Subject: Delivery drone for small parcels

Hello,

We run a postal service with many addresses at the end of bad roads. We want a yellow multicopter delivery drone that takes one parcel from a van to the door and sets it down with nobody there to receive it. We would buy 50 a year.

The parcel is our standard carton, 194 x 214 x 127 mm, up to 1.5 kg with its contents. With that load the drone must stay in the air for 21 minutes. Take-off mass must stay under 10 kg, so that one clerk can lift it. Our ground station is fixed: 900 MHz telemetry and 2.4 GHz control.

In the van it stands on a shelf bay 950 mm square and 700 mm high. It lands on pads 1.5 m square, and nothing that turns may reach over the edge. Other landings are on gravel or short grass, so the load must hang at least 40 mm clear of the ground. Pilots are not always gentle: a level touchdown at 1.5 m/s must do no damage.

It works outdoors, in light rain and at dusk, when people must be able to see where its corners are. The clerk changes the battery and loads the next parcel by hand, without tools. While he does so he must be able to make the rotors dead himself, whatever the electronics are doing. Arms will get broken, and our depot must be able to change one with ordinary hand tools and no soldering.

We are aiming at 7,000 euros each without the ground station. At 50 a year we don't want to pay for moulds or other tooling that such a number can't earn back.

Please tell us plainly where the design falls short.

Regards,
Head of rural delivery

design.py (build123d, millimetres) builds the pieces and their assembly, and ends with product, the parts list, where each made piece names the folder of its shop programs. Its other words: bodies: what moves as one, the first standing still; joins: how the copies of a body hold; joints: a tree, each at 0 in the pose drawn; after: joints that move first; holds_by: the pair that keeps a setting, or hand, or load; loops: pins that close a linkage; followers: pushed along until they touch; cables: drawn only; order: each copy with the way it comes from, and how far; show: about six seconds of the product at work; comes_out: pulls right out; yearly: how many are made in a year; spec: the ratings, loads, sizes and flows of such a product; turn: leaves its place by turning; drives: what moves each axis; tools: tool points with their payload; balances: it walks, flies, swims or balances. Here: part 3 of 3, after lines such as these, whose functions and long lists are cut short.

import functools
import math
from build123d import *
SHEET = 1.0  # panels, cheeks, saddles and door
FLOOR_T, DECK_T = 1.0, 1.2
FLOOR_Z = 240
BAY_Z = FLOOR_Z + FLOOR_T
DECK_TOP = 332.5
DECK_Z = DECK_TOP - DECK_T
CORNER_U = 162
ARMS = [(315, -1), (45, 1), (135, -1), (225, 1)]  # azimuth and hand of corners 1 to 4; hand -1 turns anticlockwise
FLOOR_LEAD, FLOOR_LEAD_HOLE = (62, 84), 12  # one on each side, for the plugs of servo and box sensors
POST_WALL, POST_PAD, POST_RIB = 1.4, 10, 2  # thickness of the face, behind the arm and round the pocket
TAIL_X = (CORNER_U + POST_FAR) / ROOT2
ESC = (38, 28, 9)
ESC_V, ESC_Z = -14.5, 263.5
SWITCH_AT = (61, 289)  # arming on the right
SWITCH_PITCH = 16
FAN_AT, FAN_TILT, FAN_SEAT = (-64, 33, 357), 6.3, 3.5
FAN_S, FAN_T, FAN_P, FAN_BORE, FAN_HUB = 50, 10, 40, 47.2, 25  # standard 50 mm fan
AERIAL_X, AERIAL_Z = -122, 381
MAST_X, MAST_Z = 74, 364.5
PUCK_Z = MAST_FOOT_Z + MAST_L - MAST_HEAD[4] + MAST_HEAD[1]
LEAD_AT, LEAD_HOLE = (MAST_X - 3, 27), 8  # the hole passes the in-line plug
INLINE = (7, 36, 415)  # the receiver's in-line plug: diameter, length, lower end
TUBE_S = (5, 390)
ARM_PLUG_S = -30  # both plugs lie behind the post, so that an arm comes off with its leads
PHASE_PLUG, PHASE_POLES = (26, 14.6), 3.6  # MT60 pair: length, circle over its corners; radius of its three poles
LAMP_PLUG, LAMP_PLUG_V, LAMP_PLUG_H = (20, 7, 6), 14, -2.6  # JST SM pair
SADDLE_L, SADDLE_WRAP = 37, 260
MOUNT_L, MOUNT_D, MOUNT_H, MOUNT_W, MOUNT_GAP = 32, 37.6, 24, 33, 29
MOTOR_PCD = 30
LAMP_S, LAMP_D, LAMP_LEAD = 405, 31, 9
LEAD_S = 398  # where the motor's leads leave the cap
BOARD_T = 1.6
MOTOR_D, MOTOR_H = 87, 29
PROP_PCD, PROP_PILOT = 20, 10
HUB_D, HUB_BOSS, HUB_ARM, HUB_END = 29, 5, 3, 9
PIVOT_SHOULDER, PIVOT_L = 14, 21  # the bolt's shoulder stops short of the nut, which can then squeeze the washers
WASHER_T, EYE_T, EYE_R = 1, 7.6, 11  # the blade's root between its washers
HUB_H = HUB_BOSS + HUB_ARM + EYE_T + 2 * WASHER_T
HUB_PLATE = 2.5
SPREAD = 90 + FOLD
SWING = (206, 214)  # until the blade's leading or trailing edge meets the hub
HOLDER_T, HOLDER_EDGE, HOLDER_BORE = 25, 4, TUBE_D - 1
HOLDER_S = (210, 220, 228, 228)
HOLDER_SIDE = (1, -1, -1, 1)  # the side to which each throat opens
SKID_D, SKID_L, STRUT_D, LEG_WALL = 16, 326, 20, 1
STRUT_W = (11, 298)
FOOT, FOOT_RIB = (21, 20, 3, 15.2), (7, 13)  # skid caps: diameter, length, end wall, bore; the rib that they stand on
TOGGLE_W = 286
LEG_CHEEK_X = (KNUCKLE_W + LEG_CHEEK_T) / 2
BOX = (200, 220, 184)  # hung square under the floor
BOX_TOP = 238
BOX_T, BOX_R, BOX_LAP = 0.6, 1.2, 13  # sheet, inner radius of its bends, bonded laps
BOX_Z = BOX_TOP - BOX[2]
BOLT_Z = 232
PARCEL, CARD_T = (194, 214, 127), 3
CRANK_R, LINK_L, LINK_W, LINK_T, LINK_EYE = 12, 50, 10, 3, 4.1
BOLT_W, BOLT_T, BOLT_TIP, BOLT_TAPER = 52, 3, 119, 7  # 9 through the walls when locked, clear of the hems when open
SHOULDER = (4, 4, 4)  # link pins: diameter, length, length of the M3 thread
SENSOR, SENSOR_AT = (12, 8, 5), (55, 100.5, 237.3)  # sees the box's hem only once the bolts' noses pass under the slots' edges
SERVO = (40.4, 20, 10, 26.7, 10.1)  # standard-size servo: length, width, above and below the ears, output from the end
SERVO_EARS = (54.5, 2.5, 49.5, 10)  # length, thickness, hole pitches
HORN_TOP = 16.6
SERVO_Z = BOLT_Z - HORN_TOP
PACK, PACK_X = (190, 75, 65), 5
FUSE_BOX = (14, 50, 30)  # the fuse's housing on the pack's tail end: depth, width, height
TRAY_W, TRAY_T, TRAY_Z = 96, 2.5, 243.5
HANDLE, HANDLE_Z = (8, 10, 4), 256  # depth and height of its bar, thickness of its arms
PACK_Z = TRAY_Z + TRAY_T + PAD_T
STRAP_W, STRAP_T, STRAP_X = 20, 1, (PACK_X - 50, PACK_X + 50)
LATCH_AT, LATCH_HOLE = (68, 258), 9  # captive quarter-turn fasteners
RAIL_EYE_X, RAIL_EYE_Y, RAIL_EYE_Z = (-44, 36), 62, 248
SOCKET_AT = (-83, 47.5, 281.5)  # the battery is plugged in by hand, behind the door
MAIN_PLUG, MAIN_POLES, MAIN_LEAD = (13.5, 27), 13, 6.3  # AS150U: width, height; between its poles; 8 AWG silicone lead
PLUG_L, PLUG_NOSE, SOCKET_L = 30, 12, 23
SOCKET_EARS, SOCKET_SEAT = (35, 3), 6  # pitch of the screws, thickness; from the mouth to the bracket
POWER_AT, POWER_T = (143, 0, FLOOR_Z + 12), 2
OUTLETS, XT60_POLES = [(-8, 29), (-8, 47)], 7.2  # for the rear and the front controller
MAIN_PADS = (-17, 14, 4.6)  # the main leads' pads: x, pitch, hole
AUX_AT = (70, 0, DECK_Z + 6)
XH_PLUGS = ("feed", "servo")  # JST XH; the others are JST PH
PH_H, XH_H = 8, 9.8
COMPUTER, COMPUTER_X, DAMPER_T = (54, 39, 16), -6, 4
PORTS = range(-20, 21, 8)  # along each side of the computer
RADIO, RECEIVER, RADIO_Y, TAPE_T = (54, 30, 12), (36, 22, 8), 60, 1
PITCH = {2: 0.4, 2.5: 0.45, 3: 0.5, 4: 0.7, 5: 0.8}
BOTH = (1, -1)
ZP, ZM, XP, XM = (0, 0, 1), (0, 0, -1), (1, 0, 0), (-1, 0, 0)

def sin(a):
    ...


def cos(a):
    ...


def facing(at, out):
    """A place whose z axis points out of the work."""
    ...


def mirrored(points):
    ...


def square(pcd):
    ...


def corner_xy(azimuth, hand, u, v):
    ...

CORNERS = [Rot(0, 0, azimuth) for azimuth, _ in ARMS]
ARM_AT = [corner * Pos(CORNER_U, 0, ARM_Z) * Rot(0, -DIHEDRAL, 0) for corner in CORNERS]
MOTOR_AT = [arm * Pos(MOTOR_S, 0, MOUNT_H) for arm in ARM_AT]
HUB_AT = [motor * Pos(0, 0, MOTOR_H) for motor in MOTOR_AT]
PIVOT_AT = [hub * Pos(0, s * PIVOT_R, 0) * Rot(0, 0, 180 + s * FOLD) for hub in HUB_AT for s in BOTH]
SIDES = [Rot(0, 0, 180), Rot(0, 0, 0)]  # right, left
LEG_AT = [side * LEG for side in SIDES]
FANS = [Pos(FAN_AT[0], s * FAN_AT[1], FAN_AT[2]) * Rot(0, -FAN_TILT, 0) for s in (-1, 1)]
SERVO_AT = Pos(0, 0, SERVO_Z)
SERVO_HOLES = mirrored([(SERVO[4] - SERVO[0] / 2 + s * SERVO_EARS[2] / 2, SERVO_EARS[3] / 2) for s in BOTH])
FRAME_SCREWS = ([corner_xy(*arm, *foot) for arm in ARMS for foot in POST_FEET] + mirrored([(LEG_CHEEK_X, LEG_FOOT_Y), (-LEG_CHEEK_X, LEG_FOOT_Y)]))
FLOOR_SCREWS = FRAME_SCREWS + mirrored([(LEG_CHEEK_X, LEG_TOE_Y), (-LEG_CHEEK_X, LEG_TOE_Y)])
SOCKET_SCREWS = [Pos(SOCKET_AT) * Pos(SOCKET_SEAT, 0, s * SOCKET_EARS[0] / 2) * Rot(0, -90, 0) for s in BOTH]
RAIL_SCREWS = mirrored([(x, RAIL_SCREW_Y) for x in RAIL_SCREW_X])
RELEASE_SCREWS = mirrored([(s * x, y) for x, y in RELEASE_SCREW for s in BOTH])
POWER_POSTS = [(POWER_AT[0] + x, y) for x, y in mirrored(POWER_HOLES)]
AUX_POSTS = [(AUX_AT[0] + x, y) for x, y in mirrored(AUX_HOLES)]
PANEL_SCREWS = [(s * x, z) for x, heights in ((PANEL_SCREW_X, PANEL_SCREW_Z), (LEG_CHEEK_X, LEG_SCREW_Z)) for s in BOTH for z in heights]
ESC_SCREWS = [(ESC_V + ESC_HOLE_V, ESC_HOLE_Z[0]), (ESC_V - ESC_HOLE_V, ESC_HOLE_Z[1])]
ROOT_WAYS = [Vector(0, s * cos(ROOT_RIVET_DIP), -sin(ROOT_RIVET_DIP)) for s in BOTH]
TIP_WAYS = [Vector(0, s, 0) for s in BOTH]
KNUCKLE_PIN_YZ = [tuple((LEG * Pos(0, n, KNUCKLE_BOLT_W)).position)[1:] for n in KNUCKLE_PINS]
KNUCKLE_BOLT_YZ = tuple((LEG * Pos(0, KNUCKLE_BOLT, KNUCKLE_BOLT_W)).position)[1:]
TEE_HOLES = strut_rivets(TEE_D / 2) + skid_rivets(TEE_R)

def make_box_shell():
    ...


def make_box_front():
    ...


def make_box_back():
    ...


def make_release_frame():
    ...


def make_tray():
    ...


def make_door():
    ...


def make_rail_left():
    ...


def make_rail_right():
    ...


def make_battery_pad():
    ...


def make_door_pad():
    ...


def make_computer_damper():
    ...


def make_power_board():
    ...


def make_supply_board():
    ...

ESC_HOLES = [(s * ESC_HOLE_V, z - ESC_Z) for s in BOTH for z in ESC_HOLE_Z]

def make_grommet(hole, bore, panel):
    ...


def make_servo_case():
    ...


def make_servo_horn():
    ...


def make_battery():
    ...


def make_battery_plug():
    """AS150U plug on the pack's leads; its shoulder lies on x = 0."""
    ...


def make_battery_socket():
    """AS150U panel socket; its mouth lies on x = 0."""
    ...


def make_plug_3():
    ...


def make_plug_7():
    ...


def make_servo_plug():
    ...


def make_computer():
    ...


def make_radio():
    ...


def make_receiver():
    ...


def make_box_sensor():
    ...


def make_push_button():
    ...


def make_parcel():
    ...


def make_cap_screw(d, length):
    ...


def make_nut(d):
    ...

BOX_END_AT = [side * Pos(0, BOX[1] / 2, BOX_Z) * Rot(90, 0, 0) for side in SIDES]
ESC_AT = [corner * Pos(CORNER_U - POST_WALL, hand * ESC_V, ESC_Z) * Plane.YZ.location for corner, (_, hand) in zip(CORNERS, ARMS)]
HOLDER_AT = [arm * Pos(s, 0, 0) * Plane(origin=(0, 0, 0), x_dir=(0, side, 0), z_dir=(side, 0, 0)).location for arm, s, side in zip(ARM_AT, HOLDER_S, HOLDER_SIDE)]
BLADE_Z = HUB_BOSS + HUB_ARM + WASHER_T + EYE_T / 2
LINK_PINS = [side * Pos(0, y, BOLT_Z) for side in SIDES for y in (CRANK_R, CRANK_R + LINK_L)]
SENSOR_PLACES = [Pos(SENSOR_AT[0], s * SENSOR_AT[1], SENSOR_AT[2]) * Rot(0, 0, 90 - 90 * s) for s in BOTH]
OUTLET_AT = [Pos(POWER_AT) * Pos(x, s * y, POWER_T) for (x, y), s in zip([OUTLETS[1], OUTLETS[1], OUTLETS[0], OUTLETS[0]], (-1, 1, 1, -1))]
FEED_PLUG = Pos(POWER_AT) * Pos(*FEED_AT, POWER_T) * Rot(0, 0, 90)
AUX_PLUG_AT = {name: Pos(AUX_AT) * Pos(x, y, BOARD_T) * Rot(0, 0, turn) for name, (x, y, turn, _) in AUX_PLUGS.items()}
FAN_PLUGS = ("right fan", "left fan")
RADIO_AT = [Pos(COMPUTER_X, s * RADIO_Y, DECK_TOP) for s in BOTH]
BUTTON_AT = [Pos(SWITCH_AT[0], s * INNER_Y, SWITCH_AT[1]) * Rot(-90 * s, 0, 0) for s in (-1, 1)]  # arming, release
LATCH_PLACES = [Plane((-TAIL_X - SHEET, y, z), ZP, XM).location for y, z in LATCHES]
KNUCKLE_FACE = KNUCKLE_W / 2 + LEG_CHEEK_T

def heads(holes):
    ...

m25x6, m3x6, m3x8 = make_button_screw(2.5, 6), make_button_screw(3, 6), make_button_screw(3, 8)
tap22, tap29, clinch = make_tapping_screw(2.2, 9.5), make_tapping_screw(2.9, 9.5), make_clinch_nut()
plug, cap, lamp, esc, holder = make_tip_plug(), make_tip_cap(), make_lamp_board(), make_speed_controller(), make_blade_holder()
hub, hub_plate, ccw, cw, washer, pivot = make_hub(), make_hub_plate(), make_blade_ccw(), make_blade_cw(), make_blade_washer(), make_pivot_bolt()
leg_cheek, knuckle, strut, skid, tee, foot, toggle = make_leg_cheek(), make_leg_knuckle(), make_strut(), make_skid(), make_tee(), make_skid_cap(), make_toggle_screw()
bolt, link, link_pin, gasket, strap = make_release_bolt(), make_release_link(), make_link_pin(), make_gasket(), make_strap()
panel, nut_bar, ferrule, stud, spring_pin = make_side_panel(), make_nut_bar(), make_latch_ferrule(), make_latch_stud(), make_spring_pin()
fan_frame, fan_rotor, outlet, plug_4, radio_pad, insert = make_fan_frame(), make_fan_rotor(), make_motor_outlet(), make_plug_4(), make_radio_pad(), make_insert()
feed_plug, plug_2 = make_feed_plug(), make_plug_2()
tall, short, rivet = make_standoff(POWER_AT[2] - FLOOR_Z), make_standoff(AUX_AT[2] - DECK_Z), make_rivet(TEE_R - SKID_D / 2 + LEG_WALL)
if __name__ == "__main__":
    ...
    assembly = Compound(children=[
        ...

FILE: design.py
        *[place * Pos(0, 0, HUB_H) * hub_plate for place in HUB_AT],  # Hub plate
        *[place * Pos(x, y, HUB_H + HUB_PLATE) * make_cap_screw(3, 25) for place in HUB_AT for x, y in square(PROP_PCD)],  # Hub screw with thread lock
        *[PIVOT_AT[k] * Pos(0, 0, BLADE_Z) * ccw for k in (0, 1, 4, 5)],  # Propeller blade CCW
        *[PIVOT_AT[k] * Pos(0, 0, BLADE_Z) * cw for k in (2, 3, 6, 7)],  # Propeller blade CW
        *[place * Pos(0, 0, z) * washer for place in PIVOT_AT for z in (HUB_BOSS + HUB_ARM, HUB_H - WASHER_T)],  # Pivot washer
        *[place * Pos(0, 0, HUB_H + HUB_PLATE) * pivot for place in PIVOT_AT],  # Pivot bolt
        *[place * facing((0, 0, HUB_BOSS), ZM) * make_nut(4) for place in PIVOT_AT],  # Pivot nut
        *[place * holder for place in HOLDER_AT],  # Foam holder
        *[place * esc for place in ESC_AT],  # Speed controller
        *[corner * facing((CORNER_U, hand * v, z), XP) * m25x6 for corner, (_, hand) in zip(CORNERS, ARMS) for v, z in ESC_SCREWS],  # Controller screw with thread lock
        *[side * Pos(s * LEG_CHEEK_X, 0, 0) * leg_cheek for side in SIDES for s in BOTH],  # Leg cheek
        *[leg * Pos(0, 0, STRUT_W[1]) * knuckle for leg in LEG_AT],  # Leg knuckle
        *[side * facing((0, y, z), XP) * spring_pin for side in SIDES for y, z in KNUCKLE_PIN_YZ],  # Knuckle pin
        *[side * facing((KNUCKLE_FACE, *KNUCKLE_BOLT_YZ), XP) * make_cap_screw(4, 40) for side in SIDES],  # Knuckle bolt
        *[side * facing((-KNUCKLE_FACE, *KNUCKLE_BOLT_YZ), XM) * make_nut(4) for side in SIDES],  # Knuckle nut
        *[leg * strut for leg in LEG_AT],  # Strut
        *[leg * facing((0, STRUT_D / 2, TOGGLE_W), (0, 1, 0)) * toggle for leg in LEG_AT],  # Toggle screw
        *[leg * tee for leg in LEG_AT],  # Skid tee
        *[leg * skid for leg in LEG_AT],  # Skid
        *[leg * place * rivet for leg in LEG_AT for place in heads(TEE_HOLES)],  # Tee rivet
        *[leg * facing((s * (SKID_L / 2 + FOOT[2]), 0, 0), (-s, 0, 0)) * foot for leg in LEG_AT for s in BOTH],  # Skid cap
        Pos(0, 0, 0) * make_release_frame(),  # Release frame-1
        *[Pos(x, y, BAY_Z) * tap29 for x, y in RELEASE_SCREWS],  # Release screw
        *[place * make_box_sensor() for place in SENSOR_PLACES],  # Box sensor
        *[Pos(x, y, BAY_Z) * make_grommet(FLOOR_LEAD_HOLE, 8, FLOOR_T) for x, y in mirrored([FLOOR_LEAD])],  # Floor grommet
        SERVO_AT * make_servo_case(),  # Release servo-1
        SERVO_AT * make_servo_horn(),  # Servo crank-1
        *[SERVO_AT * Pos(x, y, SERVO_EARS[1]) * tap29 for x, y in SERVO_HOLES],  # Servo screw
        *[side * Pos(0, 0, BOLT_Z - BOLT_T) * bolt for side in SIDES],  # Release bolt
        *[side * Pos(0, CRANK_R, BOLT_Z + 0.1) * link for side in SIDES],  # Release link
        *[place * link_pin for place in LINK_PINS],  # Link pin
        *[side * Pos(0, 0, BOX_Z) * make_box_shell() for side in SIDES],  # Box shell
        BOX_END_AT[0] * make_box_front(),  # Box front-1
        BOX_END_AT[1] * make_box_back(),  # Box back-1
        Pos(0, 0, BOX_Z + 2 * BOX_T) * make_parcel(),  # Parcel-1
        Pos(0, 0, 0) * make_rail_right(),  # Battery rail right-1
        Pos(0, 0, 0) * make_rail_left(),  # Battery rail left-1
        *[facing((x, y, FLOOR_Z), ZM) * tap29 for x, y in RAIL_SCREWS],  # Rail screw
        Pos(0, 0, TRAY_Z) * make_tray(),  # Battery tray-1
        Pos(PACK_X, 0, TRAY_Z + TRAY_T) * make_battery_pad(),  # Battery pad-1
        Pos(PACK_X, 0, PACK_Z) * make_battery(),  # Battery-1
        *[Pos(x, 0, TRAY_Z) * strap for x in STRAP_X],  # Battery strap
        Pos(SOCKET_AT) * make_battery_plug(),  # Battery plug-1
        Plane.YZ.offset(-TAIL_X - SHEET).location * make_door(),  # Battery door-1
        Plane.YZ.offset(-TAIL_X).location * Pos(0, HANDLE_Z) * make_door_pad(),  # Door pad-1
        *[place * ferrule for place in LATCH_PLACES],  # Door fastener
        *[place * stud for place in LATCH_PLACES],  # Fastener stud
        *[Pos(x, y, FLOOR_Z) * tall for x, y in POWER_POSTS],  # Tall standoff
        Pos(POWER_AT) * make_power_board(),  # Power board-1
        *[Pos(x, y, POWER_AT[2] + POWER_T) * m3x6 for x, y in POWER_POSTS],  # Board screw with thread lock
        Pos(SOCKET_AT) * make_battery_socket(),  # Battery socket-1
        *[place * Pos(0, 0, SOCKET_EARS[1]) * tap29 for place in SOCKET_SCREWS],  # Socket screw
        *[place * outlet for place in OUTLET_AT],  # Motor outlet
        *[Pos(x, y, DECK_Z) * short for x, y in AUX_POSTS],  # Short standoff
        Pos(AUX_AT) * make_supply_board(),  # Supply board-1
        *[Pos(x, y, AUX_AT[2] + BOARD_T) * m3x6 for x, y in AUX_POSTS],  # Board screw with thread lock
        *[place * feed_plug for place in (FEED_PLUG, AUX_PLUG_AT["feed"])],  # Feed plug
        *[AUX_PLUG_AT[name] * plug_4 for name in ("left lamps", "right lamps")],  # Four way plug
        *[AUX_PLUG_AT[name] * plug_2 for name in FAN_PLUGS],  # Two way plug
        AUX_PLUG_AT["computer"] * make_plug_7(),  # Seven way plug-1
        AUX_PLUG_AT["arming"] * make_plug_3(),  # Three way plug-1
        AUX_PLUG_AT["servo"] * make_servo_plug(),  # Servo plug-1
        Pos(COMPUTER_X, 0, DECK_TOP) * make_computer_damper(),  # Computer damper-1
        Pos(COMPUTER_X, 0, DECK_TOP + DAMPER_T) * make_computer(),  # Flight computer-1
        *[place * radio_pad for place in RADIO_AT],  # Radio pad
        RADIO_AT[0] * Pos(0, 0, TAPE_T) * make_radio(),  # Telemetry radio-1
        RADIO_AT[1] * Pos(0, 0, TAPE_T) * make_receiver(),  # Control receiver-1
        BUTTON_AT[0] * make_push_button(),  # Arming switch-1
        BUTTON_AT[1] * make_push_button(),  # Release button-1
        *[place * Pos(s * SWITCH_PITCH / 2, 0, SHEET) * m25x6 for place in BUTTON_AT for s in BOTH],  # Switch screw with thread lock
    ])


# ---------------------------------------------------------------- product
def spot(place, x=0, y=0, z=0):
    return [round(v, 3) for v in (place * Pos(x, y, z)).position]


def way(place, x=0, y=0, z=1):
    return [round(v, 5) for v in (place * Pos(x, y, z)).position - place.position]


def copies(name, count, first=1):
    return [f"{name}-{first + k}" for k in range(count)]


def share(name, k, each):
    """The copies that belong to the k-th arm or leg."""
    return copies(name, each, k * each + 1)


def put(names, out=ZP, travel=40, **more):
    return {"put": [names] if isinstance(names, str) else names, "from": list(out), "travel": travel, **more}


def made(folder, material, finish, **more):
    return {"folder": folder, "material": material, "finish": finish, **more}


def unit(name, material, finish, grams, **more):
    return {"bought": name, "material": material, "finish": finish, "grams": grams, **more}


def standard(name, finish="stainless steel"):
    return {"bought": name, "finish": finish}


def thread(d, at, z0, z1, male=False, pitch=None):
    return {"male": male, "d": d, "pitch": pitch or PITCH[d], "from": [*at, z0], "to": [*at, z1]}


def cable(d, finish, corners, body="frame", end=None):
    """A lead through corners, each rounded to a little over three diameters; its last straight may lie on another body."""
    points = [Vector(*c) for c in corners]
    legs = [(b - a).normalized() for a, b in zip(points, points[1:])]
    through = [(points[0], legs[0])]
    for corner, a, b in zip(points[1:], legs, legs[1:]):
        back = BEND * d * math.tan(math.radians(a.get_angle(b)) / 2)
        through += [(corner - a * back, a), (corner + b * back, b)]
    through.append((points[-1], legs[-1]))
    bodies = [body] * (len(through) - 2) + [end or body] * 2
    return {"d": d, "finish": finish, "through": [[on, [round(v, 2) for v in p], [round(v, 4) for v in t]] for on, (p, t) in zip(bodies, through)]}


def cores(d, colours, corners, across):
    """A flat lead: its cores lie side by side, at first along the direction across."""
    points, side = [Vector(*c) for c in corners], Vector(*across)
    legs = [(b - a).normalized() for a, b in zip(points, points[1:])]
    shifts = [side]
    for a, b in zip(legs, legs[1:] + legs[-1:]):
        shifts.append(side - a * side.dot(a + b) / a.dot(a + b))
        side = shifts[-1] - b * shifts[-1].dot(b)
    return [cable(d, f"{colour} plastic", [p + shift * d * (k - (len(colours) - 1) / 2) for p, shift in zip(points, shifts)]) for k, colour in enumerate(colours)]


def port(k, side, out=2):
    """A point before the k-th socket on one side of the computer."""
    return COMPUTER_X + PORTS[k], side * (COMPUTER[1] / 2 + out), COMPUTER_Z


def over_radio(k, side):
    """Corners of a lead that rises from the k-th socket to cross the radio."""
    return [port(k, side), port(k, side, 9), (*port(k, side, 19)[:2], CROSSING_Z)]

def corner_cables(k):
    """Supply, signal, phase and lamp leads of one corner."""
    (azimuth, hand), arm, outlet = ARMS[k], ARM_AT[k], OUTLET_AT[k]
    front, side = k < 2, 1 if k in (1, 2) else -1
    top, u = ESC_Z + ESC[1] / 2, CORNER_U - POST_WALL - ESC[2] + 1.5
    at = lambda u, v, z: (*corner_xy(azimuth, hand, u, v), z)
    leads = []
    for j, colour in enumerate(("red rubber", "black rubber")):
        v, z, plug = -30.5 + 4 * j, 293 + 4 * j, spot(outlet, BOTH[j] * XT60_POLES / 2, 0, 24)
        drop = [at(130, v, z), at(u, v, z), at(u, v, top)]
        if front:
            leads.append(cable(3.4, colour, [plug, (*plug[:2], z), *drop]))
        else:
            y = side * (RAIL_EYE_Y - 1.9 * BOTH[j])
            leads.append(cable(3.4, colour, [plug, (*plug[:2], 309 - 4 * j), (110, y - side * 2, 309 - 4 * j), (84, y, RAIL_EYE_Z), (-72, y, RAIL_EYE_Z), *drop]))
    inner = ARM_PLUG_S - PHASE_PLUG[0]
    for j in (-1, 0, 1):
        v, across, high = 2.8 * j, PHASE_POLES * sin(120 * j), PHASE_POLES * cos(120 * j)
        pole = lambda s: spot(arm, s, hand * across, high)
        leads.append(cable(2.6, "black rubber", [at(u, v, top), at(u, v, top + 11), at(95, across, top - 2), pole(inner - 13), pole(inner)]))
        leads.append(cable(2.6, "black rubber", [pole(ARM_PLUG_S), pole(ARM_PLUG_S + 4), spot(arm, -13, hand * v, 1.3), spot(arm, LEAD_S, hand * v, 1.3), spot(arm, LEAD_S, hand * v, MOUNT_H - 1)]))
    if front:
        run = [port(5, side), port(5, side, 14), (32, side * 39, 338), (58, side * 42, 338), (64, side * 57, 338), (64, side * 57, 320), at(120, -21, 316)]
    else:
        run = [*over_radio(0, side), (port(0, side)[0], side * 80, CROSSING_Z), (-52, side * 88, 345), (-52, side * 88, 320), at(120, -21, 316)]
    leads += cores(1.1, ("white", "red", "black"), [*run, at(u, -21, 316), at(u, -21, top)], XP)
    plug = spot(AUX_PLUG_AT["left lamps" if side > 0 else "right lamps"], 2 if front else -2, 0, PH_H)
    lamp = lambda s: spot(arm, s, hand * LAMP_PLUG_V, LAMP_PLUG_H)
    x, inner = 66 if front else 48, ARM_PLUG_S - LAMP_PLUG[0]
    under = [(x, side * 77, 316)] if front else [(x, side * 77, 326), (-40, side * 77, 326)]
    leads += cores(1.2, PAIR[::-1], [plug, (*plug[:2], 352), (x, side * 77, 352), *under, lamp(inner - 12), lamp(inner)], XP)
    return leads + cores(1.2, PAIR, [lamp(ARM_PLUG_S), lamp(ARM_PLUG_S + 4), spot(arm, -13, 0, LAMP_PLUG_H), spot(arm, 336, 0, LAMP_PLUG_H), spot(arm, 356, 0, -LAMP_LEAD), spot(arm, LAMP_S, 0, -LAMP_LEAD)], way(arm, 0, 1, 0))


def battery_cables():
    """The pack's own leads to its plug; from the socket, the main leads to the power board and the gauge's lead to the computer."""
    (x, y, z), turn = SOCKET_AT, BEND * MAIN_LEAD + 0.1
    pack, back, pads = PACK_X - PACK[0] / 2 - FUSE_BOX[0], x - PLUG_L - turn, POWER_AT[0] + MAIN_PADS[0]
    leads = []
    for d, colour, s in ((MAIN_LEAD, "red rubber", -1), (3, "black rubber", 0), (MAIN_LEAD, "black rubber", 1)):
        high, pad = z + s * MAIN_POLES / 2, (pads, -s * MAIN_PADS[1] / 2)
        leads.append(cable(d, colour, [(pack, y - 2 * turn, high), (back, y - 2 * turn, high), (back, y, high), (x - PLUG_L, y, high)], "drawer", "battery plug"))
        if s:
            leads.append(cable(d, colour, [(x + SOCKET_L, y, high), (pads - 16, y, high), (*pad, high), (*pad, POWER_AT[2] + POWER_T)]))
    return leads + [cable(3, "black rubber", [(x + SOCKET_L, y, z), (-50, y, z), (-36, 64, z), (-8, 83, 310), (-8, 83, CROSSING_Z + 1), (*port(1, 1, 22)[:2], CROSSING_Z + 1), port(1, 1, 9), port(1, 1)])]


def avionics_cables():
    plug = {name: Vector(spot(place, z=XH_H if name in XH_PLUGS else PH_H)) for name, place in AUX_PLUG_AT.items()}
    over = lambda name, z: (plug[name].X, plug[name].Y, z)
    feed, front = spot(FEED_PLUG, z=PH_H), COMPUTER_X + COMPUTER[0] / 2 + 2
    radio, receiver = (DECK_TOP + TAPE_T + size[2] / 2 for size in (RADIO, RECEIVER))
    servo, (gx, gy), (bx, bz) = SERVO_Z - SERVO[3] + 6, FLOOR_LEAD, SWITCH_AT
    button = [spot(place, z=-11) for place in BUTTON_AT]
    return [
        *cores(1.6, ("black", "black", "red", "red"), [feed, (feed[0], 0, 285), (116, 0, 316), (108, 0, 354.5), over("feed", 354.5), plug["feed"]], (0, 1, 0)),
        *cores(1.4, ("white", "yellow", "red", "black", "black", "blue", "orange"), [plug["computer"], over("computer", 355), (31, -10, 355), (31, -10, COMPUTER_Z), (front, -10, COMPUTER_Z)], (0, 1, 0)),
        *cores(1.3, ("orange", "red", "brown"), [plug["servo"], over("servo", 356), (57, 67, 356), (55, 69, 300), (gx, gy - 1.5, 262), (gx, gy - 1.5, 222), (44, 0, servo), (SERVO[4], 0, servo)], XP),
        *[core for s, place in zip(BOTH, SENSOR_PLACES)
          for core in cores(1.1, ("red", "white", "black"), [spot(place, y=-SENSOR[1] / 2), (SENSOR_AT[0], s * 92, SENSOR_AT[2]), (gx, s * (gy + 1.5), 233), (gx, s * (gy + 1.5), 266), (50, s * 72, 290), (46, s * 58, 320), (46, s * 58, CROSSING_Z), *over_radio(4, s)[::-1]], XP)],
        *cores(1.1, ("red", "white", "black"), [plug["arming"], over("arming", 356), (55, -66, 356), (55, -66, 312), (50, -90, bz), (bx, -102, bz), button[0]], XP),
        *cores(1.1, ("red", "white", "black"), [*over_radio(3, 1), (2, 84, CROSSING_Z), (2, 84, 312), (40, 92, bz), (bx, 102, bz), button[1]], XP),
        *cores(1.1, ("red", "white", "green", "black"), [(COMPUTER_X, RADIO_Y - RADIO[1] / 2 - 2, radio), (COMPUTER_X, 37, radio), port(2, 1, 8), port(2, 1)], XP),
        *cores(1.1, ("white", "red", "black"), [(COMPUTER_X, RECEIVER[1] / 2 + 2 - RADIO_Y, receiver), (COMPUTER_X, -41, receiver), port(2, -1, 8), port(2, -1)], XP),
        # The canopy's leads lie in loops of 230 mm or more, so that it is held clear while they are plugged
        *[core for s, fan, name in zip((-1, 1), FANS, FAN_PLUGS)
          for core in cores(1.2, PAIR[::-1], [plug[name], over(name, 357.5), (10, 8 + 14 * s, 357.5), (4, s * 104, 354), (-24, s * 104, 353), (-21, s * 30, 354), spot(fan, FAN_S / 2, -s * 3, -FAN_SEAT - 5)], (0, 1, 0))],
        cable(2.5, "tan plastic", [(COMPUTER_X - RADIO[0] / 2 - 2, RADIO_Y + 6, radio), (-78, RADIO_Y + 6, radio), (-78, 106, 337), (-104, 106, 337), (-104, 40, 337), (AERIAL_X, 0, 337), (AERIAL_X, 0, AERIAL_Z - 11)]),
        cable(2.8, "black rubber", [(*LEAD_AT, INLINE[2]), (*LEAD_AT, 348), (102, 66, 340), (90, 104, 338), (28, 104, 340), (30, 52, 354), (35, 9, COMPUTER_Z), (front, 9, COMPUTER_Z)]),
        cable(3.4, "black rubber", [(MAST_X + 33, 2, PUCK_Z), (MAST_X + 31, 3, PUCK_Z - 9), (*LEAD_AT, 474), (*LEAD_AT, INLINE[2] + INLINE[1])]),
    ]


PAIR, BEND = ("red", "black"), 3.3
COMPUTER_Z, CROSSING_Z = DECK_TOP + DAMPER_T + COMPUTER[2] / 2, 348.5
ALU, SHEET_ALU, HARD_ALU = "aluminium 6061-T6", "aluminium 5052-H32", "aluminium 7075-T6"
YELLOW, GOLD, GREY, BLACK = "#f4d50c paint", "#f5b91a paint", "#cfd3d8 paint", "black anodised"
MOTOR = "brushless outrunner motor 8108, 210 KV, 22.2 V 700 W, sensorless"
FAN = "axial fan 50 x 50 x 10 with brushless motor, 12 V 1.2 W, 18 m3/h"
SERVO_NAME = "hobby servo standard 60 g, digital, 180 deg, 2 N m, with potentiometer and aluminium horn"
POSTS = ["Corner post right-1", "Corner post left-1", "Corner post right-2", "Corner post left-2"]
BLADES = copies("Propeller blade CCW", 2) + copies("Propeller blade CW", 2) + copies("Propeller blade CCW", 2, 3) + copies("Propeller blade CW", 2, 3)
LATCH = "quarter-turn panel fastener, captive, spring-loaded, with detent, knurled head 12, grip 2.5"
RIVET = "blind rivet 2.4 x 6, dome, aluminium, grip 2 to 4"
BOARDS, SUPPLY_PLUGS = ["Power board-1", "Supply board-1"], ["Seven way plug-1", "Three way plug-1", "Servo plug-1", "Feed plug-2", *copies("Four way plug", 2), *copies("Two way plug", 2)]
BUTTONS = ["Arming switch-1", "Release button-1"]
DOOR_OFF = {"fastener 1": 90, "fastener 2": 90, "door": 30}
BLADE_NAMES = [f"blade {k + 1}{letter}" for k in range(4) for letter in "ab"]
HOLDER_OFF = [s - SADDLE_L - TUBE_S[0] - HOLDER_T / 2 for s in HOLDER_S]
HOLDER_ARC, HOLDER_AWAY = 80, 180
HOLDER_GONE = [{f"holder {k + 1}.slide": off, f"holder {k + 1}.turn": HOLDER_AWAY} for k, off in enumerate(HOLDER_OFF)]
SIDE_WAYS = [(0, -1, 0), (0, 1, 0)]


def arm_steps(k):
    arm, up, n = ARM_AT[k], way(ARM_AT[k]), k + 1
    out, outward, inward = way(arm, 1, 0, 0), way(CORNERS[k], 1, 0, 0), way(CORNERS[k], -1, 0, 0)
    return [{"group": f"motor {n}", "steps": [put([f"Motor base-{n}", f"Motor stator-{n}", f"Motor bell-{n}", *share("Motor bearing", k, 2)], up), put(f"Motor mount-{n}", way(arm, z=-1)),
                                              put(share("Motor screw with thread lock", k, 4), way(arm, z=-1))]},
            {"group": f"tip {n}", "steps": [put(f"Tip plug-{n}", up), *[put(share("Nut bar", 2 * k + j, 1), way(arm, *TIP_WAYS[j]), 15) for j in (0, 1)]]},
            {"group": f"arm {n}", "steps": [put(f"Arm spigot-{n}", up), put(f"Arm dowel-{n}", inward, 15), put(f"Arm tube-{n}", out, 80), put(f"Root saddle-{n}", out, 400),
                                            *[put(share("Saddle rivet", 2 * k + j, 2), way(arm, *ROOT_WAYS[j]), 15) for j in (0, 1)], put(f"@tip {n}", out, 60), put(f"@motor {n}", out, 100),
                                            *[put(share("Tip screw with thread lock", 2 * k + j, 1) + share("Mount screw with thread lock", 2 * k + j, 2), way(arm, *TIP_WAYS[j]), 15) for j in (0, 1)],
                                            put(f"Lamp board-{n}", out, 20), put(f"Tip cap-{n}", out, 40), put(share("Cap screw", k, 2), out, 25)]},
            put(f"@arm {n}", outward, 20), put(share("Spigot screw with thread lock", k, 4), inward, 45), put(f"Cable sleeve-{n}", inward, 20)]


def propeller_steps(k):
    up, down, n = way(ARM_AT[k]), way(ARM_AT[k], z=-1), k + 1
    washers = share("Pivot washer", k, 4)
    return [{"group": f"propeller {n}", "steps": [put(f"Propeller hub-{n}", up), put(washers[0::2], up), *[put(name, way(ARM_AT[k], 0, s, 0)) for name, s in zip(BLADES[2 * k:], BOTH)], put(washers[1::2], up), put(f"Hub plate-{n}", up),
                                                  put(share("Pivot bolt", k, 2), up), put(share("Pivot nut", k, 2), down, 15)]},
            put(f"@propeller {n}", up), put(share("Hub screw with thread lock", k, 4), up),
            {"put": [f"Foam holder-{n}"], "path": [way(ARM_AT[k], -HOLDER_OFF[k], 0, 0), way(ARM_AT[k], 0, -70 * HOLDER_SIDE[k], 0)]}]


def leg_steps(k):
    leg, n = LEG_AT[k], k + 1
    fore, aft, out = way(leg, 1, 0, 0), way(leg, -1, 0, 0), way(leg, 0, 1, 0)
    return [{"group": f"leg {n}", "steps": [put(f"Skid-{n}"), put(f"Skid tee-{n}", fore, 200), put(f"Strut-{n}", way(leg)), put(share("Tee rivet", k, 4), out, 15),
                                            put(f"Skid cap-{2 * k + 1}", fore, 30), put(f"Skid cap-{2 * k + 2}", aft, 30)]},
            put(f"@leg {n}", way(leg, z=-1), 50), put(f"Toggle screw-{n}", out, 20)]


def knuckle_steps(k):
    fore, aft = way(SIDES[k], 1, 0, 0), way(SIDES[k], -1, 0, 0)
    return [{"group": f"leg root {k + 1}", "steps": [put(f"Leg knuckle-{k + 1}"), put(f"Leg cheek-{2 * k + 1}", fore), put(f"Leg cheek-{2 * k + 2}", aft), put(share("Knuckle pin", k, 2), fore, 50),
                                                     put(f"Knuckle bolt-{k + 1}", fore, 50), put(f"Knuckle nut-{k + 1}", aft, 15)]}, put(f"@leg root {k + 1}", ZP, 100)]


def post_steps(k):
    out, inward = way(CORNERS[k], 1, 0, 0), way(CORNERS[k], -1, 0, 0)
    return [{"group": f"corner {k + 1}", "steps": [put(POSTS[k]), put(f"Speed controller-{k + 1}", inward, 25), put(share("Controller screw with thread lock", k, 2), out, 15)]}, put(f"@corner {k + 1}", ZP, 100)]


ORDER = [
    put("Floor-1"), put(copies("Tall standoff", 4), ZM, 20),
    put(["Battery rail right-1", "Battery rail left-1"]), put(copies("Rail screw", len(RAIL_SCREWS)), ZM, 15),
    *[step for k in range(4) for step in post_steps(k)], *knuckle_steps(0), *knuckle_steps(1), put(copies("Frame screw with thread lock", len(FLOOR_SCREWS)), ZM, 15),
    {"group": "tail", "steps": [put("Tail frame-1"), put(copies("Clinch nut", 2, 5), ZP, 10), put(copies("Clinch nut", 2, 7), ZM, 10)]}, put("@tail", XM),
    {"group": "right cheek", "steps": [put("Nose cheek right-1"), put(copies("Clinch nut", 2), ZP, 10)]}, put("@right cheek", ZP, 100),
    {"group": "left cheek", "steps": [put("Nose cheek left-1"), put(copies("Clinch nut", 2, 3), ZP, 10)]}, put("@left cheek", ZP, 100), put(copies("Sheet screw with thread lock", 6), ZM, 15),
    {"group": "power board", "steps": [put("Power board-1"), put(["Feed plug-1", *copies("Motor outlet", 4)])]}, put("@power board", ZP, 100), put(copies("Board screw with thread lock", 4), ZP, 15),
    put("Battery socket-1", SIDE_WAYS[0], 25), put(copies("Socket screw", 2), XM, 15),
    *[step for k in (0, 1) for step in ({"group": f"panel {k + 1}", "steps": [put(f"Side panel-{k + 1}"), put(BUTTONS[k], SIDE_WAYS[1 - k], 15), put(share("Switch screw with thread lock", k, 2), SIDE_WAYS[k], 15)]},
                                        put(f"@panel {k + 1}", SIDE_WAYS[k], 50), put(share("Panel screw with thread lock", k, len(PANEL_SCREWS)), SIDE_WAYS[k], 15))],
    *[step for k in range(4) for step in arm_steps(k)],
    {"group": "box", "steps": [put("Box shell-1"), put("Box front-1", SIDE_WAYS[0], 20), put("Box back-1", SIDE_WAYS[1], BOX[1]), put("Box shell-2", XP, 110), put("Parcel-1", ZP, 200)]},
    {"group": "carrier", "steps": [put("Release frame-1"), put(["Release servo-1", "Servo crank-1"], ZP, 60), put(copies("Servo screw", 4)), put("Box sensor-1", SIDE_WAYS[0], 20), put("Box sensor-2", SIDE_WAYS[1], 20), put("@box", ZM, 60),
                                   put("Release bolt-1", SIDE_WAYS[0], 70), put("Release bolt-2", SIDE_WAYS[1], 70), put(copies("Release link", 2)), put(copies("Link pin", 4))]},
    put("@carrier", ZM), put(copies("Release screw", len(RELEASE_SCREWS)), ZP, 15), put(copies("Floor grommet", 2), ZP, 10), put(copies("Phase plug", 4) + copies("Lamp plug", 4), ZP, 50),
    {"group": "supply board", "steps": [put("Supply board-1"), put(SUPPLY_PLUGS)]},
    {"group": "deck", "steps": [put("Deck-1"), put(copies("Short standoff", 4), ZM, 15), put("Rain tray-1", ZM), put(copies("Tray screw", 2), ZP, 15), put("@supply board"), put(copies("Board screw with thread lock", 4, 5), ZP, 15),
                                put(["Computer damper-1", *copies("Radio pad", 2)]), put(["Flight computer-1", "Telemetry radio-1", "Control receiver-1"])]},
    put("@deck", ZP, 110), put(copies("Frame screw with thread lock", len(FRAME_SCREWS), len(FLOOR_SCREWS) + 1) + copies("Sheet screw with thread lock", 2, 7), ZP, 15),
    *leg_steps(0), *leg_steps(1),
    {"group": "canopy", "steps": [put("Canopy-1"), put(copies("Canopy insert", 2), XM, 10), put(copies("Canopy insert", 2, 3), ZM, 10), put(copies("Canopy gasket", 2), ZM, 10), put("Grommet-1", ZP, 10),
                                  *[put([f"Fan frame-{n}", f"Fan impeller-{n}"], way(FANS[0], z=-1)) for n in (1, 2)], put(copies("Fan screw", 4), way(FANS[0]), 25), put(copies("Fan nut", 4), way(FANS[0], z=-1), 15),
                                  put("Radio aerial-1"), put("Aerial nut with thread lock-1", ZM, 50), put("Mast base-1"), put(copies("Mast screw", 4), ZP, 15), put("Mast-1"), put("Mast head-1"), put("Satellite receiver-1"), put("In-line plug-1")]},
    put("@canopy", ZP, 110), put(copies("Canopy screw with thread lock", 2), XM, 15), put(copies("Canopy screw with thread lock", 2, 3), ZM, 15),
    *[step for k in range(4) for step in propeller_steps(k)],
    {"group": "drawer", "steps": [put("Battery tray-1"), put("Battery pad-1"), put("Battery-1", ZP, 90), {"put": copies("Battery strap", 2), "in_place": "threaded"}]},
    put("@drawer", XM, 290), put("Battery plug-1", XM, 100),
    {"group": "door", "steps": [put("Battery door-1"), put("Door pad-1", XP, 10)]}, put("@door", XM, 20),
    # The fasteners are pressed into the door on the bench, and only their studs turn as it shuts
    *[put([f"Door fastener-{k + 1}", f"Fastener stud-{k + 1}"], XM, 20, turn={"at": spot(place), "axis": list(XM), "angle": 90}) for k, place in enumerate(LATCH_PLACES)],
]

product = {
    "name": "Postal delivery quadcopter drone",
    "yearly": 50,
    "pieces": {
        "Floor": made("floor", ALU, "aluminium"),
        "Deck": made("deck", ALU, "aluminium"),
        "Corner post left": made("post_left", ALU, GREY),
        "Corner post right": made("post_right", ALU, GREY),
        "Side panel": made("side_panel", SHEET_ALU, YELLOW),
        "Nose cheek left": made("nose_cheek_left", SHEET_ALU, GREY),
        "Nose cheek right": made("nose_cheek_right", SHEET_ALU, GREY),
        "Tail frame": made("tail_frame", SHEET_ALU, GREY),
        "Canopy": made("canopy", "PA12", YELLOW),
        "Canopy gasket": made("gasket", "foam", "black foam"),
        "Rain tray": made("rain_tray", "PA12", "black plastic"),
        "Mast base": made("mast_base", "PA12", "white plastic"),
        "Mast": made("mast", HARD_ALU, BLACK),
        "Mast head": made("mast_head", ALU, "aluminium"),
        "Arm spigot": made("arm_spigot", ALU, "aluminium"),
        "Arm tube": made("arm_tube", ALU, GOLD),
        "Root saddle": made("root_saddle", SHEET_ALU, GREY),
        "Motor mount": made("motor_mount", ALU, GREY),
        "Nut bar": made("nut_bar", ALU, "aluminium"),
        "Tip plug": made("tip_plug", "PA12", "white plastic"),
        "Tip cap": made("tip_cap", "PA12", "white plastic"),
        "Lamp board": made("lamp_board", "FR4", "white plastic"),
        "Propeller hub": made("hub", ALU, BLACK),
        "Hub plate": made("hub_plate", ALU, BLACK),
        "Foam holder": made("blade_holder", "foam", "#36373b foam"),
        "Leg cheek": made("leg_cheek", ALU, BLACK),
        "Leg knuckle": made("leg_knuckle", ALU, BLACK),
        "Strut": made("strut", HARD_ALU, GOLD),
        "Skid": made("skid", HARD_ALU, GOLD),
        "Skid tee": made("tee", ALU, GREY),
        "Release frame": made("release_frame", "PA12", "black plastic"),
        "Release bolt": made("release_bolt", ALU, BLACK),
        "Release link": made("release_link", "acetal (POM)", "white plastic"),
        "Box shell": made("box_shell", SHEET_ALU, YELLOW),
        "Box front": made("box_front", SHEET_ALU, YELLOW),
        "Box back": made("box_back", SHEET_ALU, YELLOW),
        "Battery rail left": made("rail_left", "PA12", "black plastic"),
        "Battery rail right": made("rail_right", "PA12", "black plastic"),
        "Battery tray": made("tray", "PA12", "black plastic"),
        "Battery door": made("door", SHEET_ALU, "#6f757b paint"),
        "Battery pad": made("battery_pad", "foam", "black foam"),
        "Door pad": made("door_pad", "foam", "black foam"),
        "Computer damper": made("computer_damper", "foam", "black foam"),
        "Radio pad": made("radio_pad", "foam", "black foam"),
        "Power board": made("power_board", "FR4", "green plastic"),
        "Supply board": made("supply_board", "FR4", "green plastic"),
        "Motor base": unit(MOTOR, "aluminium 7075", BLACK, 44, threads=[thread(4, at, 0, 6.5) for at in square(MOTOR_PCD)]),
        "Motor stator": unit(MOTOR, "copper on silicon steel", "copper", 104),
        "Motor bearing": unit(MOTOR, "bearing steel", "steel", 7),
        "Motor bell": unit(MOTOR, "aluminium, steel ring and magnets", BLACK, 78, threads=[thread(3, at, MOTOR_H, 22) for at in square(PROP_PCD)]),
        "Propeller blade CCW": unit("folding propeller blade 24 x 8 inch, anticlockwise", "PA6, carbon-filled", "#22201f plastic", 30),
        "Propeller blade CW": unit("folding propeller blade 24 x 8 inch, clockwise", "PA6, carbon-filled", "#22201f plastic", 30),
        "Pivot bolt": unit("shoulder bolt 5 x 14, M4, low head", "stainless steel", "stainless steel", 3.8, threads=[thread(4, (0, 0), -PIVOT_SHOULDER, -PIVOT_L, True)]),
        "Pivot washer": unit("ptfe washer M5, 5.3 x 10 x 1", "PTFE", "white plastic", 0.12),
        "Pivot nut": standard("ISO10511 M4"),
        "Speed controller": unit("brushless speed controller 6S 22.2 V 45 A, opto-isolated input, with heat spreader", "aluminium and FR4", BLACK, 24, threads=[thread(2.5, at, 0, -6) for at in ESC_HOLES]),
        "Battery": unit("lithium polymer battery pack 6S 22.2 V 16 Ah 355 Wh 15C, with 150 A fuse in a housing on its end, protection board, thermistor, current shunt and cell gauge on CAN", "lithium polymer cells", "#3b4f7d plastic", 1925),
        "Battery strap": unit("hook-and-loop battery strap 20 x 320", "webbing", "black fabric", 5, flexible=True),
        "Battery plug": unit("AS150U anti-spark plug with 4 signal pins, 70 A, 150 A peak", "PA6 and gilt copper", "black plastic", 15),
        "Battery socket": unit("AS150U panel socket with 4 signal pins, 70 A, 150 A peak", "PA6 and gilt copper", "black plastic", 13),
        "Motor outlet": unit("XT60 board socket with plug, 60 A", "PA6 and gilt brass", "#e8b923 plastic", 7),
        "Phase plug": unit("MT60 plug and socket, 3 way, keyed, 30 A, 60 A peak", "PA6 and gilt brass", "#e8b923 plastic", 7),
        "Lamp plug": unit("JST SM plug and socket, 2 way, latching, 3 A", "PA66", "black plastic", 0.8),
        "Two way plug": unit("JST PH header with plug, 2 way, 2 A", "PA66", "white plastic", 0.2),
        "Three way plug": unit("JST PH header with plug, 3 way, 2 A", "PA66", "white plastic", 0.3),
        "Four way plug": unit("JST PH header with plug, 4 way, 2 A", "PA66", "white plastic", 0.4),
        "Seven way plug": unit("JST PH header with plug, 7 way, 2 A", "PA66", "white plastic", 0.6),
        "Servo plug": unit("JST XH header with plug, 3 way, 3 A", "PA66", "white plastic", 0.5),
        "Feed plug": unit("JST XH header with plug, 4 way, 3 A", "PA66", "white plastic", 0.7),
        "Flight computer": unit("flight computer 5 V 2 W, with gyroscopes, accelerometers and barometer", "aluminium and FR4", "#e0661f plastic", 40),
        "Telemetry radio": unit("telemetry radio 900 MHz, 5 V 1 W, with aerial socket", "aluminium and FR4", "dark grey plastic", 20),
        "Control receiver": unit("control receiver 2.4 GHz, 5 V 0.5 W", "ABS and FR4", "black plastic", 8),
        "Satellite receiver": unit("satellite receiver puck with compass, 5 V 0.5 W", "ASA and FR4", "white plastic", 50),
        "In-line plug": unit("in-line plug and socket, 6 way, keyed", "PA66 and gilt brass", "black plastic", 2),
        "Radio aerial": unit("blade aerial 900 MHz with ground disc, M10 stud", "glass-fibre radome", "#dde2e6 plastic", 42, threads=[thread(10, (0, 0), 0, -11, True, 0.75)]),
        "Aerial nut with thread lock": standard("ISO4035 M10x0.75"),
        **{name: unit(f"sealed push button with lamp, {action}, flange mount, 5 V 1 A", "zinc and PA66", "chrome", 4, threads=[thread(2.5, (s * SWITCH_PITCH / 2, 0), 0, -5.5) for s in BOTH])
           for name, action in (("Arming switch", "latching"), ("Release button", "momentary"))},
        "Box sensor": unit("reflective light sensor, modulated, sealed, 5 V, range 1 to 9 mm", "PC", "black plastic", 1),
        "Grommet": unit("split rubber grommet for an 8 mm hole, 8 x 3, 1.5 mm panel", "rubber EPDM", "black rubber", 0.4, flexible=True),
        "Floor grommet": unit("split rubber grommet for a 12 mm hole, 12 x 8, 1 mm panel", "rubber EPDM", "black rubber", 0.6, flexible=True),
        "Cable sleeve": unit("split rubber cable bush for an 18 mm hole, 18 x 10, 7.5 long", "rubber EPDM", "black rubber", 1.5),
        "Fan frame": unit(FAN, "pbt, glass-filled", "black plastic", 13.9),
        "Fan impeller": unit(FAN, "pbt, glass-filled, on a steel ring magnet", "dark grey plastic", 9.6),
        "Release servo": unit(SERVO_NAME, "pa6, glass-filled", "black plastic", 58.8),
        "Servo crank": unit(SERVO_NAME, "aluminium", "#b3261e anodised", 4, threads=[thread(3, (0, s * CRANK_R), HORN_TOP, HORN_TOP - SHOULDER[2]) for s in BOTH]),
        "Link pin": unit("shoulder screw 4 x 4, M3, low head, thread lock", "stainless steel", "stainless steel", 1.2, threads=[thread(3, (0, 0), 0, -SHOULDER[2], True)]),
        "Skid cap": unit("rubber landing skid cap for 16 mm tube", "rubber EPDM", "#5d636c rubber", 4.5),
        "Toggle screw": unit("quick-release toggle screw M5 x 7, with nylon locking patch", "aluminium and stainless steel", "chrome", 7, threads=[thread(5, (0, 0), 0, -7, True)]),
        "Door fastener": unit(LATCH, "aluminium", "aluminium", 1),
        "Fastener stud": unit(LATCH, "stainless steel 303", "stainless steel", 4),
        **{name: unit(RIVET, "aluminium AlMg3.5", "aluminium", 0.2, set=True) for name in ("Tee rivet", "Saddle rivet")},
        "Knuckle pin": unit("slotted spring pin ISO 8752 4 x 32, heavy duty, 11.24 kN", "stainless spring steel", "stainless steel", 1.9),
        "Parcel": unit("corrugated postal carton 194 x 214 x 127", "card", "#a67c5b card", 80, prop=True),
        "Clinch nut": standard("CLINCH M3"),
        "Tall standoff": standard("STANDOFF M3x12"),
        "Short standoff": standard("STANDOFF M3x6"),
        "Canopy insert": standard("INSERT M3x4", "brass"),
        **{name: standard("ISO7380 M3x6") for name in ("Sheet screw with thread lock", "Canopy screw with thread lock", "Board screw with thread lock", "Tip screw with thread lock")},
        **{name: standard("ISO7380 M2.5x6") for name in ("Panel screw with thread lock", "Controller screw with thread lock", "Switch screw with thread lock")},
        **{name: standard("ISO7380 M3x8") for name in ("Frame screw with thread lock", "Mount screw with thread lock")},
        **{name: standard("TAPPING 2.9x9.5") for name in ("Release screw", "Socket screw", "Servo screw", "Rail screw")},
        "Spigot screw with thread lock": standard("ISO4762 M4x16"),
        "Motor screw with thread lock": standard("ISO4762 M4x10"),
        "Mast screw": standard("TAPPING 2.2x9.5"),
        "Cap screw": standard("TAPPING 2.2x16"),
        "Tray screw": standard("TAPPING 2.2x6.5"),
        "Hub screw with thread lock": standard("ISO4762 M3x25", "blackened steel"),
        "Knuckle bolt": standard("ISO4762 M4x40"),
        "Knuckle nut": standard("ISO10511 M4"),
        "Fan screw": standard("ISO10642 M3x20"),
        "Arm dowel": standard("ISO2338 3x8"),
        "Fan nut": standard("ISO10511 M3"),
    },
    "bodies": {
        "frame": ["Floor-1"],
        **{f"rotor {k + 1}": [f"Motor bell-{k + 1}", f"Propeller hub-{k + 1}", f"Hub plate-{k + 1}", *share("Hub screw with thread lock", k, 4), *share("Pivot bolt", k, 2), *share("Pivot nut", k, 2), *share("Pivot washer", k, 4)] for k in range(4)},
        **{name: [copy] for name, copy in zip(BLADE_NAMES, BLADES)},
        **{f"holder {n}": [f"Foam holder-{n}"] for n in (1, 2, 3, 4)},
        **{f"fan {n}": [f"Fan impeller-{n}"] for n in (1, 2)},
        "crank": ["Servo crank-1", "Link pin-1", "Link pin-3"],
        **{f"link {n}": [f"Release link-{n}"] for n in (1, 2)},
        **{f"bolt {n}": [f"Release bolt-{n}", f"Link pin-{2 * n}"] for n in (1, 2)},
        "box": ["Box shell-1", "Box shell-2", "Box front-1", "Box back-1", "Parcel-1"],
        "drawer": ["Battery tray-1", "Battery pad-1", "Battery-1", *copies("Battery strap", 2)],
        "battery plug": ["Battery plug-1"],
        "door": ["Battery door-1", "Door pad-1", *copies("Door fastener", 2)],
        **{f"fastener {n}": [f"Fastener stud-{n}"] for n in (1, 2)},
    },
    "joins": [
        *[[nut, sheet, "press"] for nut, sheet in zip(copies("Clinch nut", 8), ["Nose cheek right-1"] * 2 + ["Nose cheek left-1"] * 2 + ["Tail frame-1"] * 4)],
        *[[post, "Floor-1", "press"] for post in copies("Tall standoff", 4)],
        *[[post, "Deck-1", "press"] for post in copies("Short standoff", 4)],
        *[[copy, "Canopy-1", "press"] for copy in copies("Canopy insert", 4)],  # melted in with a hot tip
        *[[copy, "Canopy-1", "glue"] for copy in copies("Canopy gasket", 2)],
        ["Mast-1", "Mast base-1", "glue"], ["Mast head-1", "Mast-1", "glue"], ["Satellite receiver-1", "Mast head-1", "glue"],
        *[[f"Arm dowel-{n}", f"Arm spigot-{n}", "press"] for n in (1, 2, 3, 4)],
        *[[f"{name}-{n}", f"Arm tube-{n}", "glue"] for name in ("Arm spigot", "Tip plug") for n in (1, 2, 3, 4)],  # epoxy, on abraded and degreased faces
        *[[sleeve_copy, post, "press"] for sleeve_copy, post in zip(copies("Cable sleeve", 4), POSTS)],
        *[[pin, holder_copy, "press"] for k in (0, 1) for pin in share("Knuckle pin", k, 2) for holder_copy in (f"Leg knuckle-{k + 1}", *share("Leg cheek", k, 2))],
        *[[copy, "Battery door-1", "press"] for copy in copies("Door fastener", 2)], ["Door pad-1", "Battery door-1", "glue"], *[[copy, "Release frame-1", "glue"] for copy in copies("Box sensor", 2)],
        *[[f"{tube_name}-{n}", f"Skid tee-{n}", "glue"] for n in (1, 2) for tube_name in ("Strut", "Skid")],
        *[[copy, f"Skid-{k + 1}", "press"] for k in (0, 1) for copy in share("Skid cap", k, 2)],
        *[[end, shell, "glue"] for end in ("Box front-1", "Box back-1") for shell in copies("Box shell", 2)], ["Parcel-1", "Box front-1", "rests"], ["Parcel-1", "Box back-1", "rests"],
        ["Battery pad-1", "Battery tray-1", "glue"], *[[copy, "Battery-1", "tie"] for copy in copies("Battery strap", 2)],  # the straps close by hook and loop
        *[[copy, BOARDS[0], "solder"] for copy in ["Feed plug-1", *copies("Motor outlet", 4)]],
        *[[copy, BOARDS[1], "solder"] for copy in SUPPLY_PLUGS],
        *[[pad, other, "glue"] for pad, module_name in (("Computer damper-1", "Flight computer-1"), ("Radio pad-1", "Telemetry radio-1"), ("Radio pad-2", "Control receiver-1")) for other in (module_name, "Deck-1")],
    ],
    "joints": [
        *[{"name": f"holder {k + 1}", "type": "turn-slide", "on": "frame", "moves": f"holder {k + 1}", "at": spot(ARM_AT[k], HOLDER_S[k], 0, -HOLDER_ARC), "axis": way(ARM_AT[k], -1, 0, 0),
           "about": way(ARM_AT[k], HOLDER_SIDE[k], 0, 0), "range": {"slide": [0, HOLDER_OFF[k]], "turn": [0, HOLDER_AWAY]}, "after": {f"holder {k + 1}.slide": HOLDER_OFF[k]},
           "comes_out": True, "holds_by": [f"Foam holder-{k + 1}", f"Arm tube-{k + 1}"]} for k in range(4)],
        *[{"name": f"rotor {k + 1}", "type": "hinge", "on": "frame", "moves": f"rotor {k + 1}", "at": spot(HUB_AT[k]), "axis": way(HUB_AT[k], z=-ARMS[k][1]),
           "after": {**HOLDER_GONE[k], **{name: SPREAD for name in BLADE_NAMES[2 * k:2 * k + 2]}}} for k in range(4)],
        *[{"name": name, "type": "hinge", "on": f"rotor {j // 2 + 1}", "moves": name, "at": spot(PIVOT_AT[j], z=BLADE_Z), "axis": way(PIVOT_AT[j], z=-BOTH[j % 2]), "range": [0, SWING[(j + j // 2) % 2]],
           "after": HOLDER_GONE[j // 2], "holds_by": [f"Pivot washer-{2 * j + 2}", BLADES[j]]} for j, name in enumerate(BLADE_NAMES)],
        *[{"name": f"fan {k + 1}", "type": "hinge", "on": "frame", "moves": f"fan {k + 1}", "at": spot(FANS[k], z=-FAN_SEAT - FAN_T / 2), "axis": way(FANS[k])} for k in (0, 1)],
        {"name": "release", "type": "hinge", "on": "frame", "moves": "crank", "at": [0, 0, BOLT_Z], "axis": [0, 0, 1], "range": [0, 90]},
        *[{"name": f"link {k + 1}", "type": "hinge", "on": "crank", "moves": f"link {k + 1}", "at": spot(LINK_PINS[2 * k]), "axis": [0, 0, 1]} for k in (0, 1)],
        *[{"name": f"bolt {k + 1}", "type": "slide", "on": "frame", "moves": f"bolt {k + 1}", "at": spot(LINK_PINS[2 * k + 1]), "axis": list(SIDE_WAYS[1 - k])} for k in (0, 1)],
        {"name": "box", "type": "slide", "on": "frame", "moves": "box", "at": [0, 0, BOX_TOP], "axis": [0, 0, -1], "range": [0, BOX_Z], "comes_out": True},
        *[{"name": f"fastener {k + 1}", "type": "hinge", "on": "door", "moves": f"fastener {k + 1}", "at": spot(place), "axis": list(XM), "range": [0, 90],
           "holds_by": [f"Door fastener-{k + 1}", f"Fastener stud-{k + 1}"]} for k, place in enumerate(LATCH_PLACES)],
        {"name": "door", "type": "slide", "on": "frame", "moves": "door", "at": [-TAIL_X, 0, LATCH_AT[1]], "axis": list(XM), "range": [0, DOOR_OFF["door"]], "after": {"fastener 1": 90, "fastener 2": 90}, "comes_out": True},
        {"name": "battery plug", "type": "slide", "on": "frame", "moves": "battery plug", "at": list(SOCKET_AT), "axis": list(XM), "range": [0, PLUG_NOSE + 2], "after": DOOR_OFF, "comes_out": True},
        {"name": "drawer", "type": "slide", "on": "frame", "moves": "drawer", "at": [0, 0, TRAY_Z], "axis": list(XM), "range": [0, 275], "after": {**DOOR_OFF, "battery plug": PLUG_NOSE + 2}, "comes_out": True},
    ],
    "loops": [{"between": [f"link {k + 1}", f"bolt {k + 1}"], "at": spot(LINK_PINS[2 * k + 1]), "axis": [0, 0, 1]} for k in (0, 1)],
    "followers": [{"joint": "box", "between": ["Box front-1", "Release bolt-1"], "toward": 1}],  # the box hangs on both bolts alike
    "drives": [
        *[{"joint": f"rotor {n}", "by": [f"Motor stator-{n}", f"Motor bell-{n}"], "rated": 1.0, "peak": 1.4, "speed": 3900 * 6} for n in (1, 2, 3, 4)],
        *[{"joint": f"fan {n}", "by": [f"Fan frame-{n}", f"Fan impeller-{n}"], "rated": 0.001, "peak": 0.002, "speed": 5000 * 6} for n in (1, 2)],
        {"joint": "release", "by": ["Release servo-1", "Servo crank-1"], "rated": 0.65, "peak": 2, "speed": 375},
    ],
    "tools": [{"on": "Box shell-1", "at": [0, 0, BOX_Z], "payload_kg": 1.5}],
    "balances": True,
    # Supply rails
    #   22.2 V: 6S 16 Ah battery, 37 A in hover and 126 A peak, through the pack's 150 A fuse, 8 AWG leads and the AS150U plug (pulling it cuts everything) to the power board
    #   22.2 V: four XT60 outlets, 32 A peak each, through 14 AWG leads to the speed controllers; a 3 A fuse feeds the supply board, through the only four-way XH plugs
    #   5 V 2 A: converter U1 on the supply board, for flight computer, radios, box sensors and satellite receiver; 12 V 2 A: U2, for fans and lamps; 6.5 V 3 A: U3 with 470 uF, for the servo
    #   5 V armed: from U1 through the latching arming switch to the computer's output pins, and from there to the controllers' opto-isolated inputs;
    #     with the switch out no pulse reaches a controller, whatever the computer does, and all four rotors stop
    # Loads and inputs
    #   rotors 1 to 4: a 45 A sensorless controller on each corner post, three phase leads through the arm with an MT60 plug behind the post, a three-core signal lead from the flight computer; no brakes or encoders
    #   release servo: three-core lead from the supply board, which passes on the computer's pulse; its potentiometer is inside
    #   box sensors and release button: a three-core lead each to the computer, which shuts the bolts once both sensors have seen a box held home for a second, opens them at the button when disarmed, and reports the drop;
    #     while only one sensor sees the box, it bars the rotors from starting
    #   fans: a two-core lead and a two-way plug each on the supply board; arm lamps: two-core leads through the arms, each with a plug behind the post, switched by Q1 on the supply board
    #   battery gauge (current, charge, cell voltages, temperature): four cores through the AS150U's signal pins to the computer; the supply board's divider reads the pack's voltage as well
    #   telemetry radio, control receiver, satellite receiver with compass: a lead each to the flight computer; aerial: coax from the radio
    "cables": [lead for k in range(4) for lead in corner_cables(k)] + battery_cables() + avionics_cables(),
    "order": ORDER,
    "show": [
        {"move": {f"holder {k + 1}.slide": off for k, off in enumerate(HOLDER_OFF)}, "seconds": 0.8},
        {"move": {f"holder {n}.turn": HOLDER_AWAY for n in (1, 2, 3, 4)}, "seconds": 0.8},
        {"move": {name: SPREAD for name in BLADE_NAMES}, "seconds": 1},
        {"light": True, "seconds": 0.2},
        {"move": {**{f"rotor {n}": 1080 for n in (1, 2, 3, 4)}, "fan 1": 1080, "fan 2": 1080}, "seconds": 2, "steady": True},
        {"move": {**{f"rotor {n}": 2160 for n in (1, 2, 3, 4)}, "fan 1": 2160, "fan 2": 2160, "release": 90}, "seconds": 2, "steady": True},
    ],
    "spec": {"grams": 6300, "volts": 22.2, "watts": 810, "run_hours": 0.35, "use": "outdoor",
             # A rotor's full thrust, one leg's share of a level touchdown at 1.5 m/s, the loaded box at 2 g sideways with the parcel against one stile of its window, and half the payload at 2 g on one end of the box
             "loads": [{"on": "Motor mount-1", "newtons": 43, "way": way(ARM_AT[0]), "at": spot(MOTOR_AT[0])}, {"on": "Skid tee-1", "newtons": 850, "way": list(ZP)},
                       {"on": "Box front-1", "newtons": 37, "way": list(SIDE_WAYS[0]), "at": [PARCEL[0] / 2, -BOX[1] / 2, BOX_Z + PARCEL[2] / 2]}, {"on": "Box front-1", "newtons": 15, "way": list(ZM)}]},
}
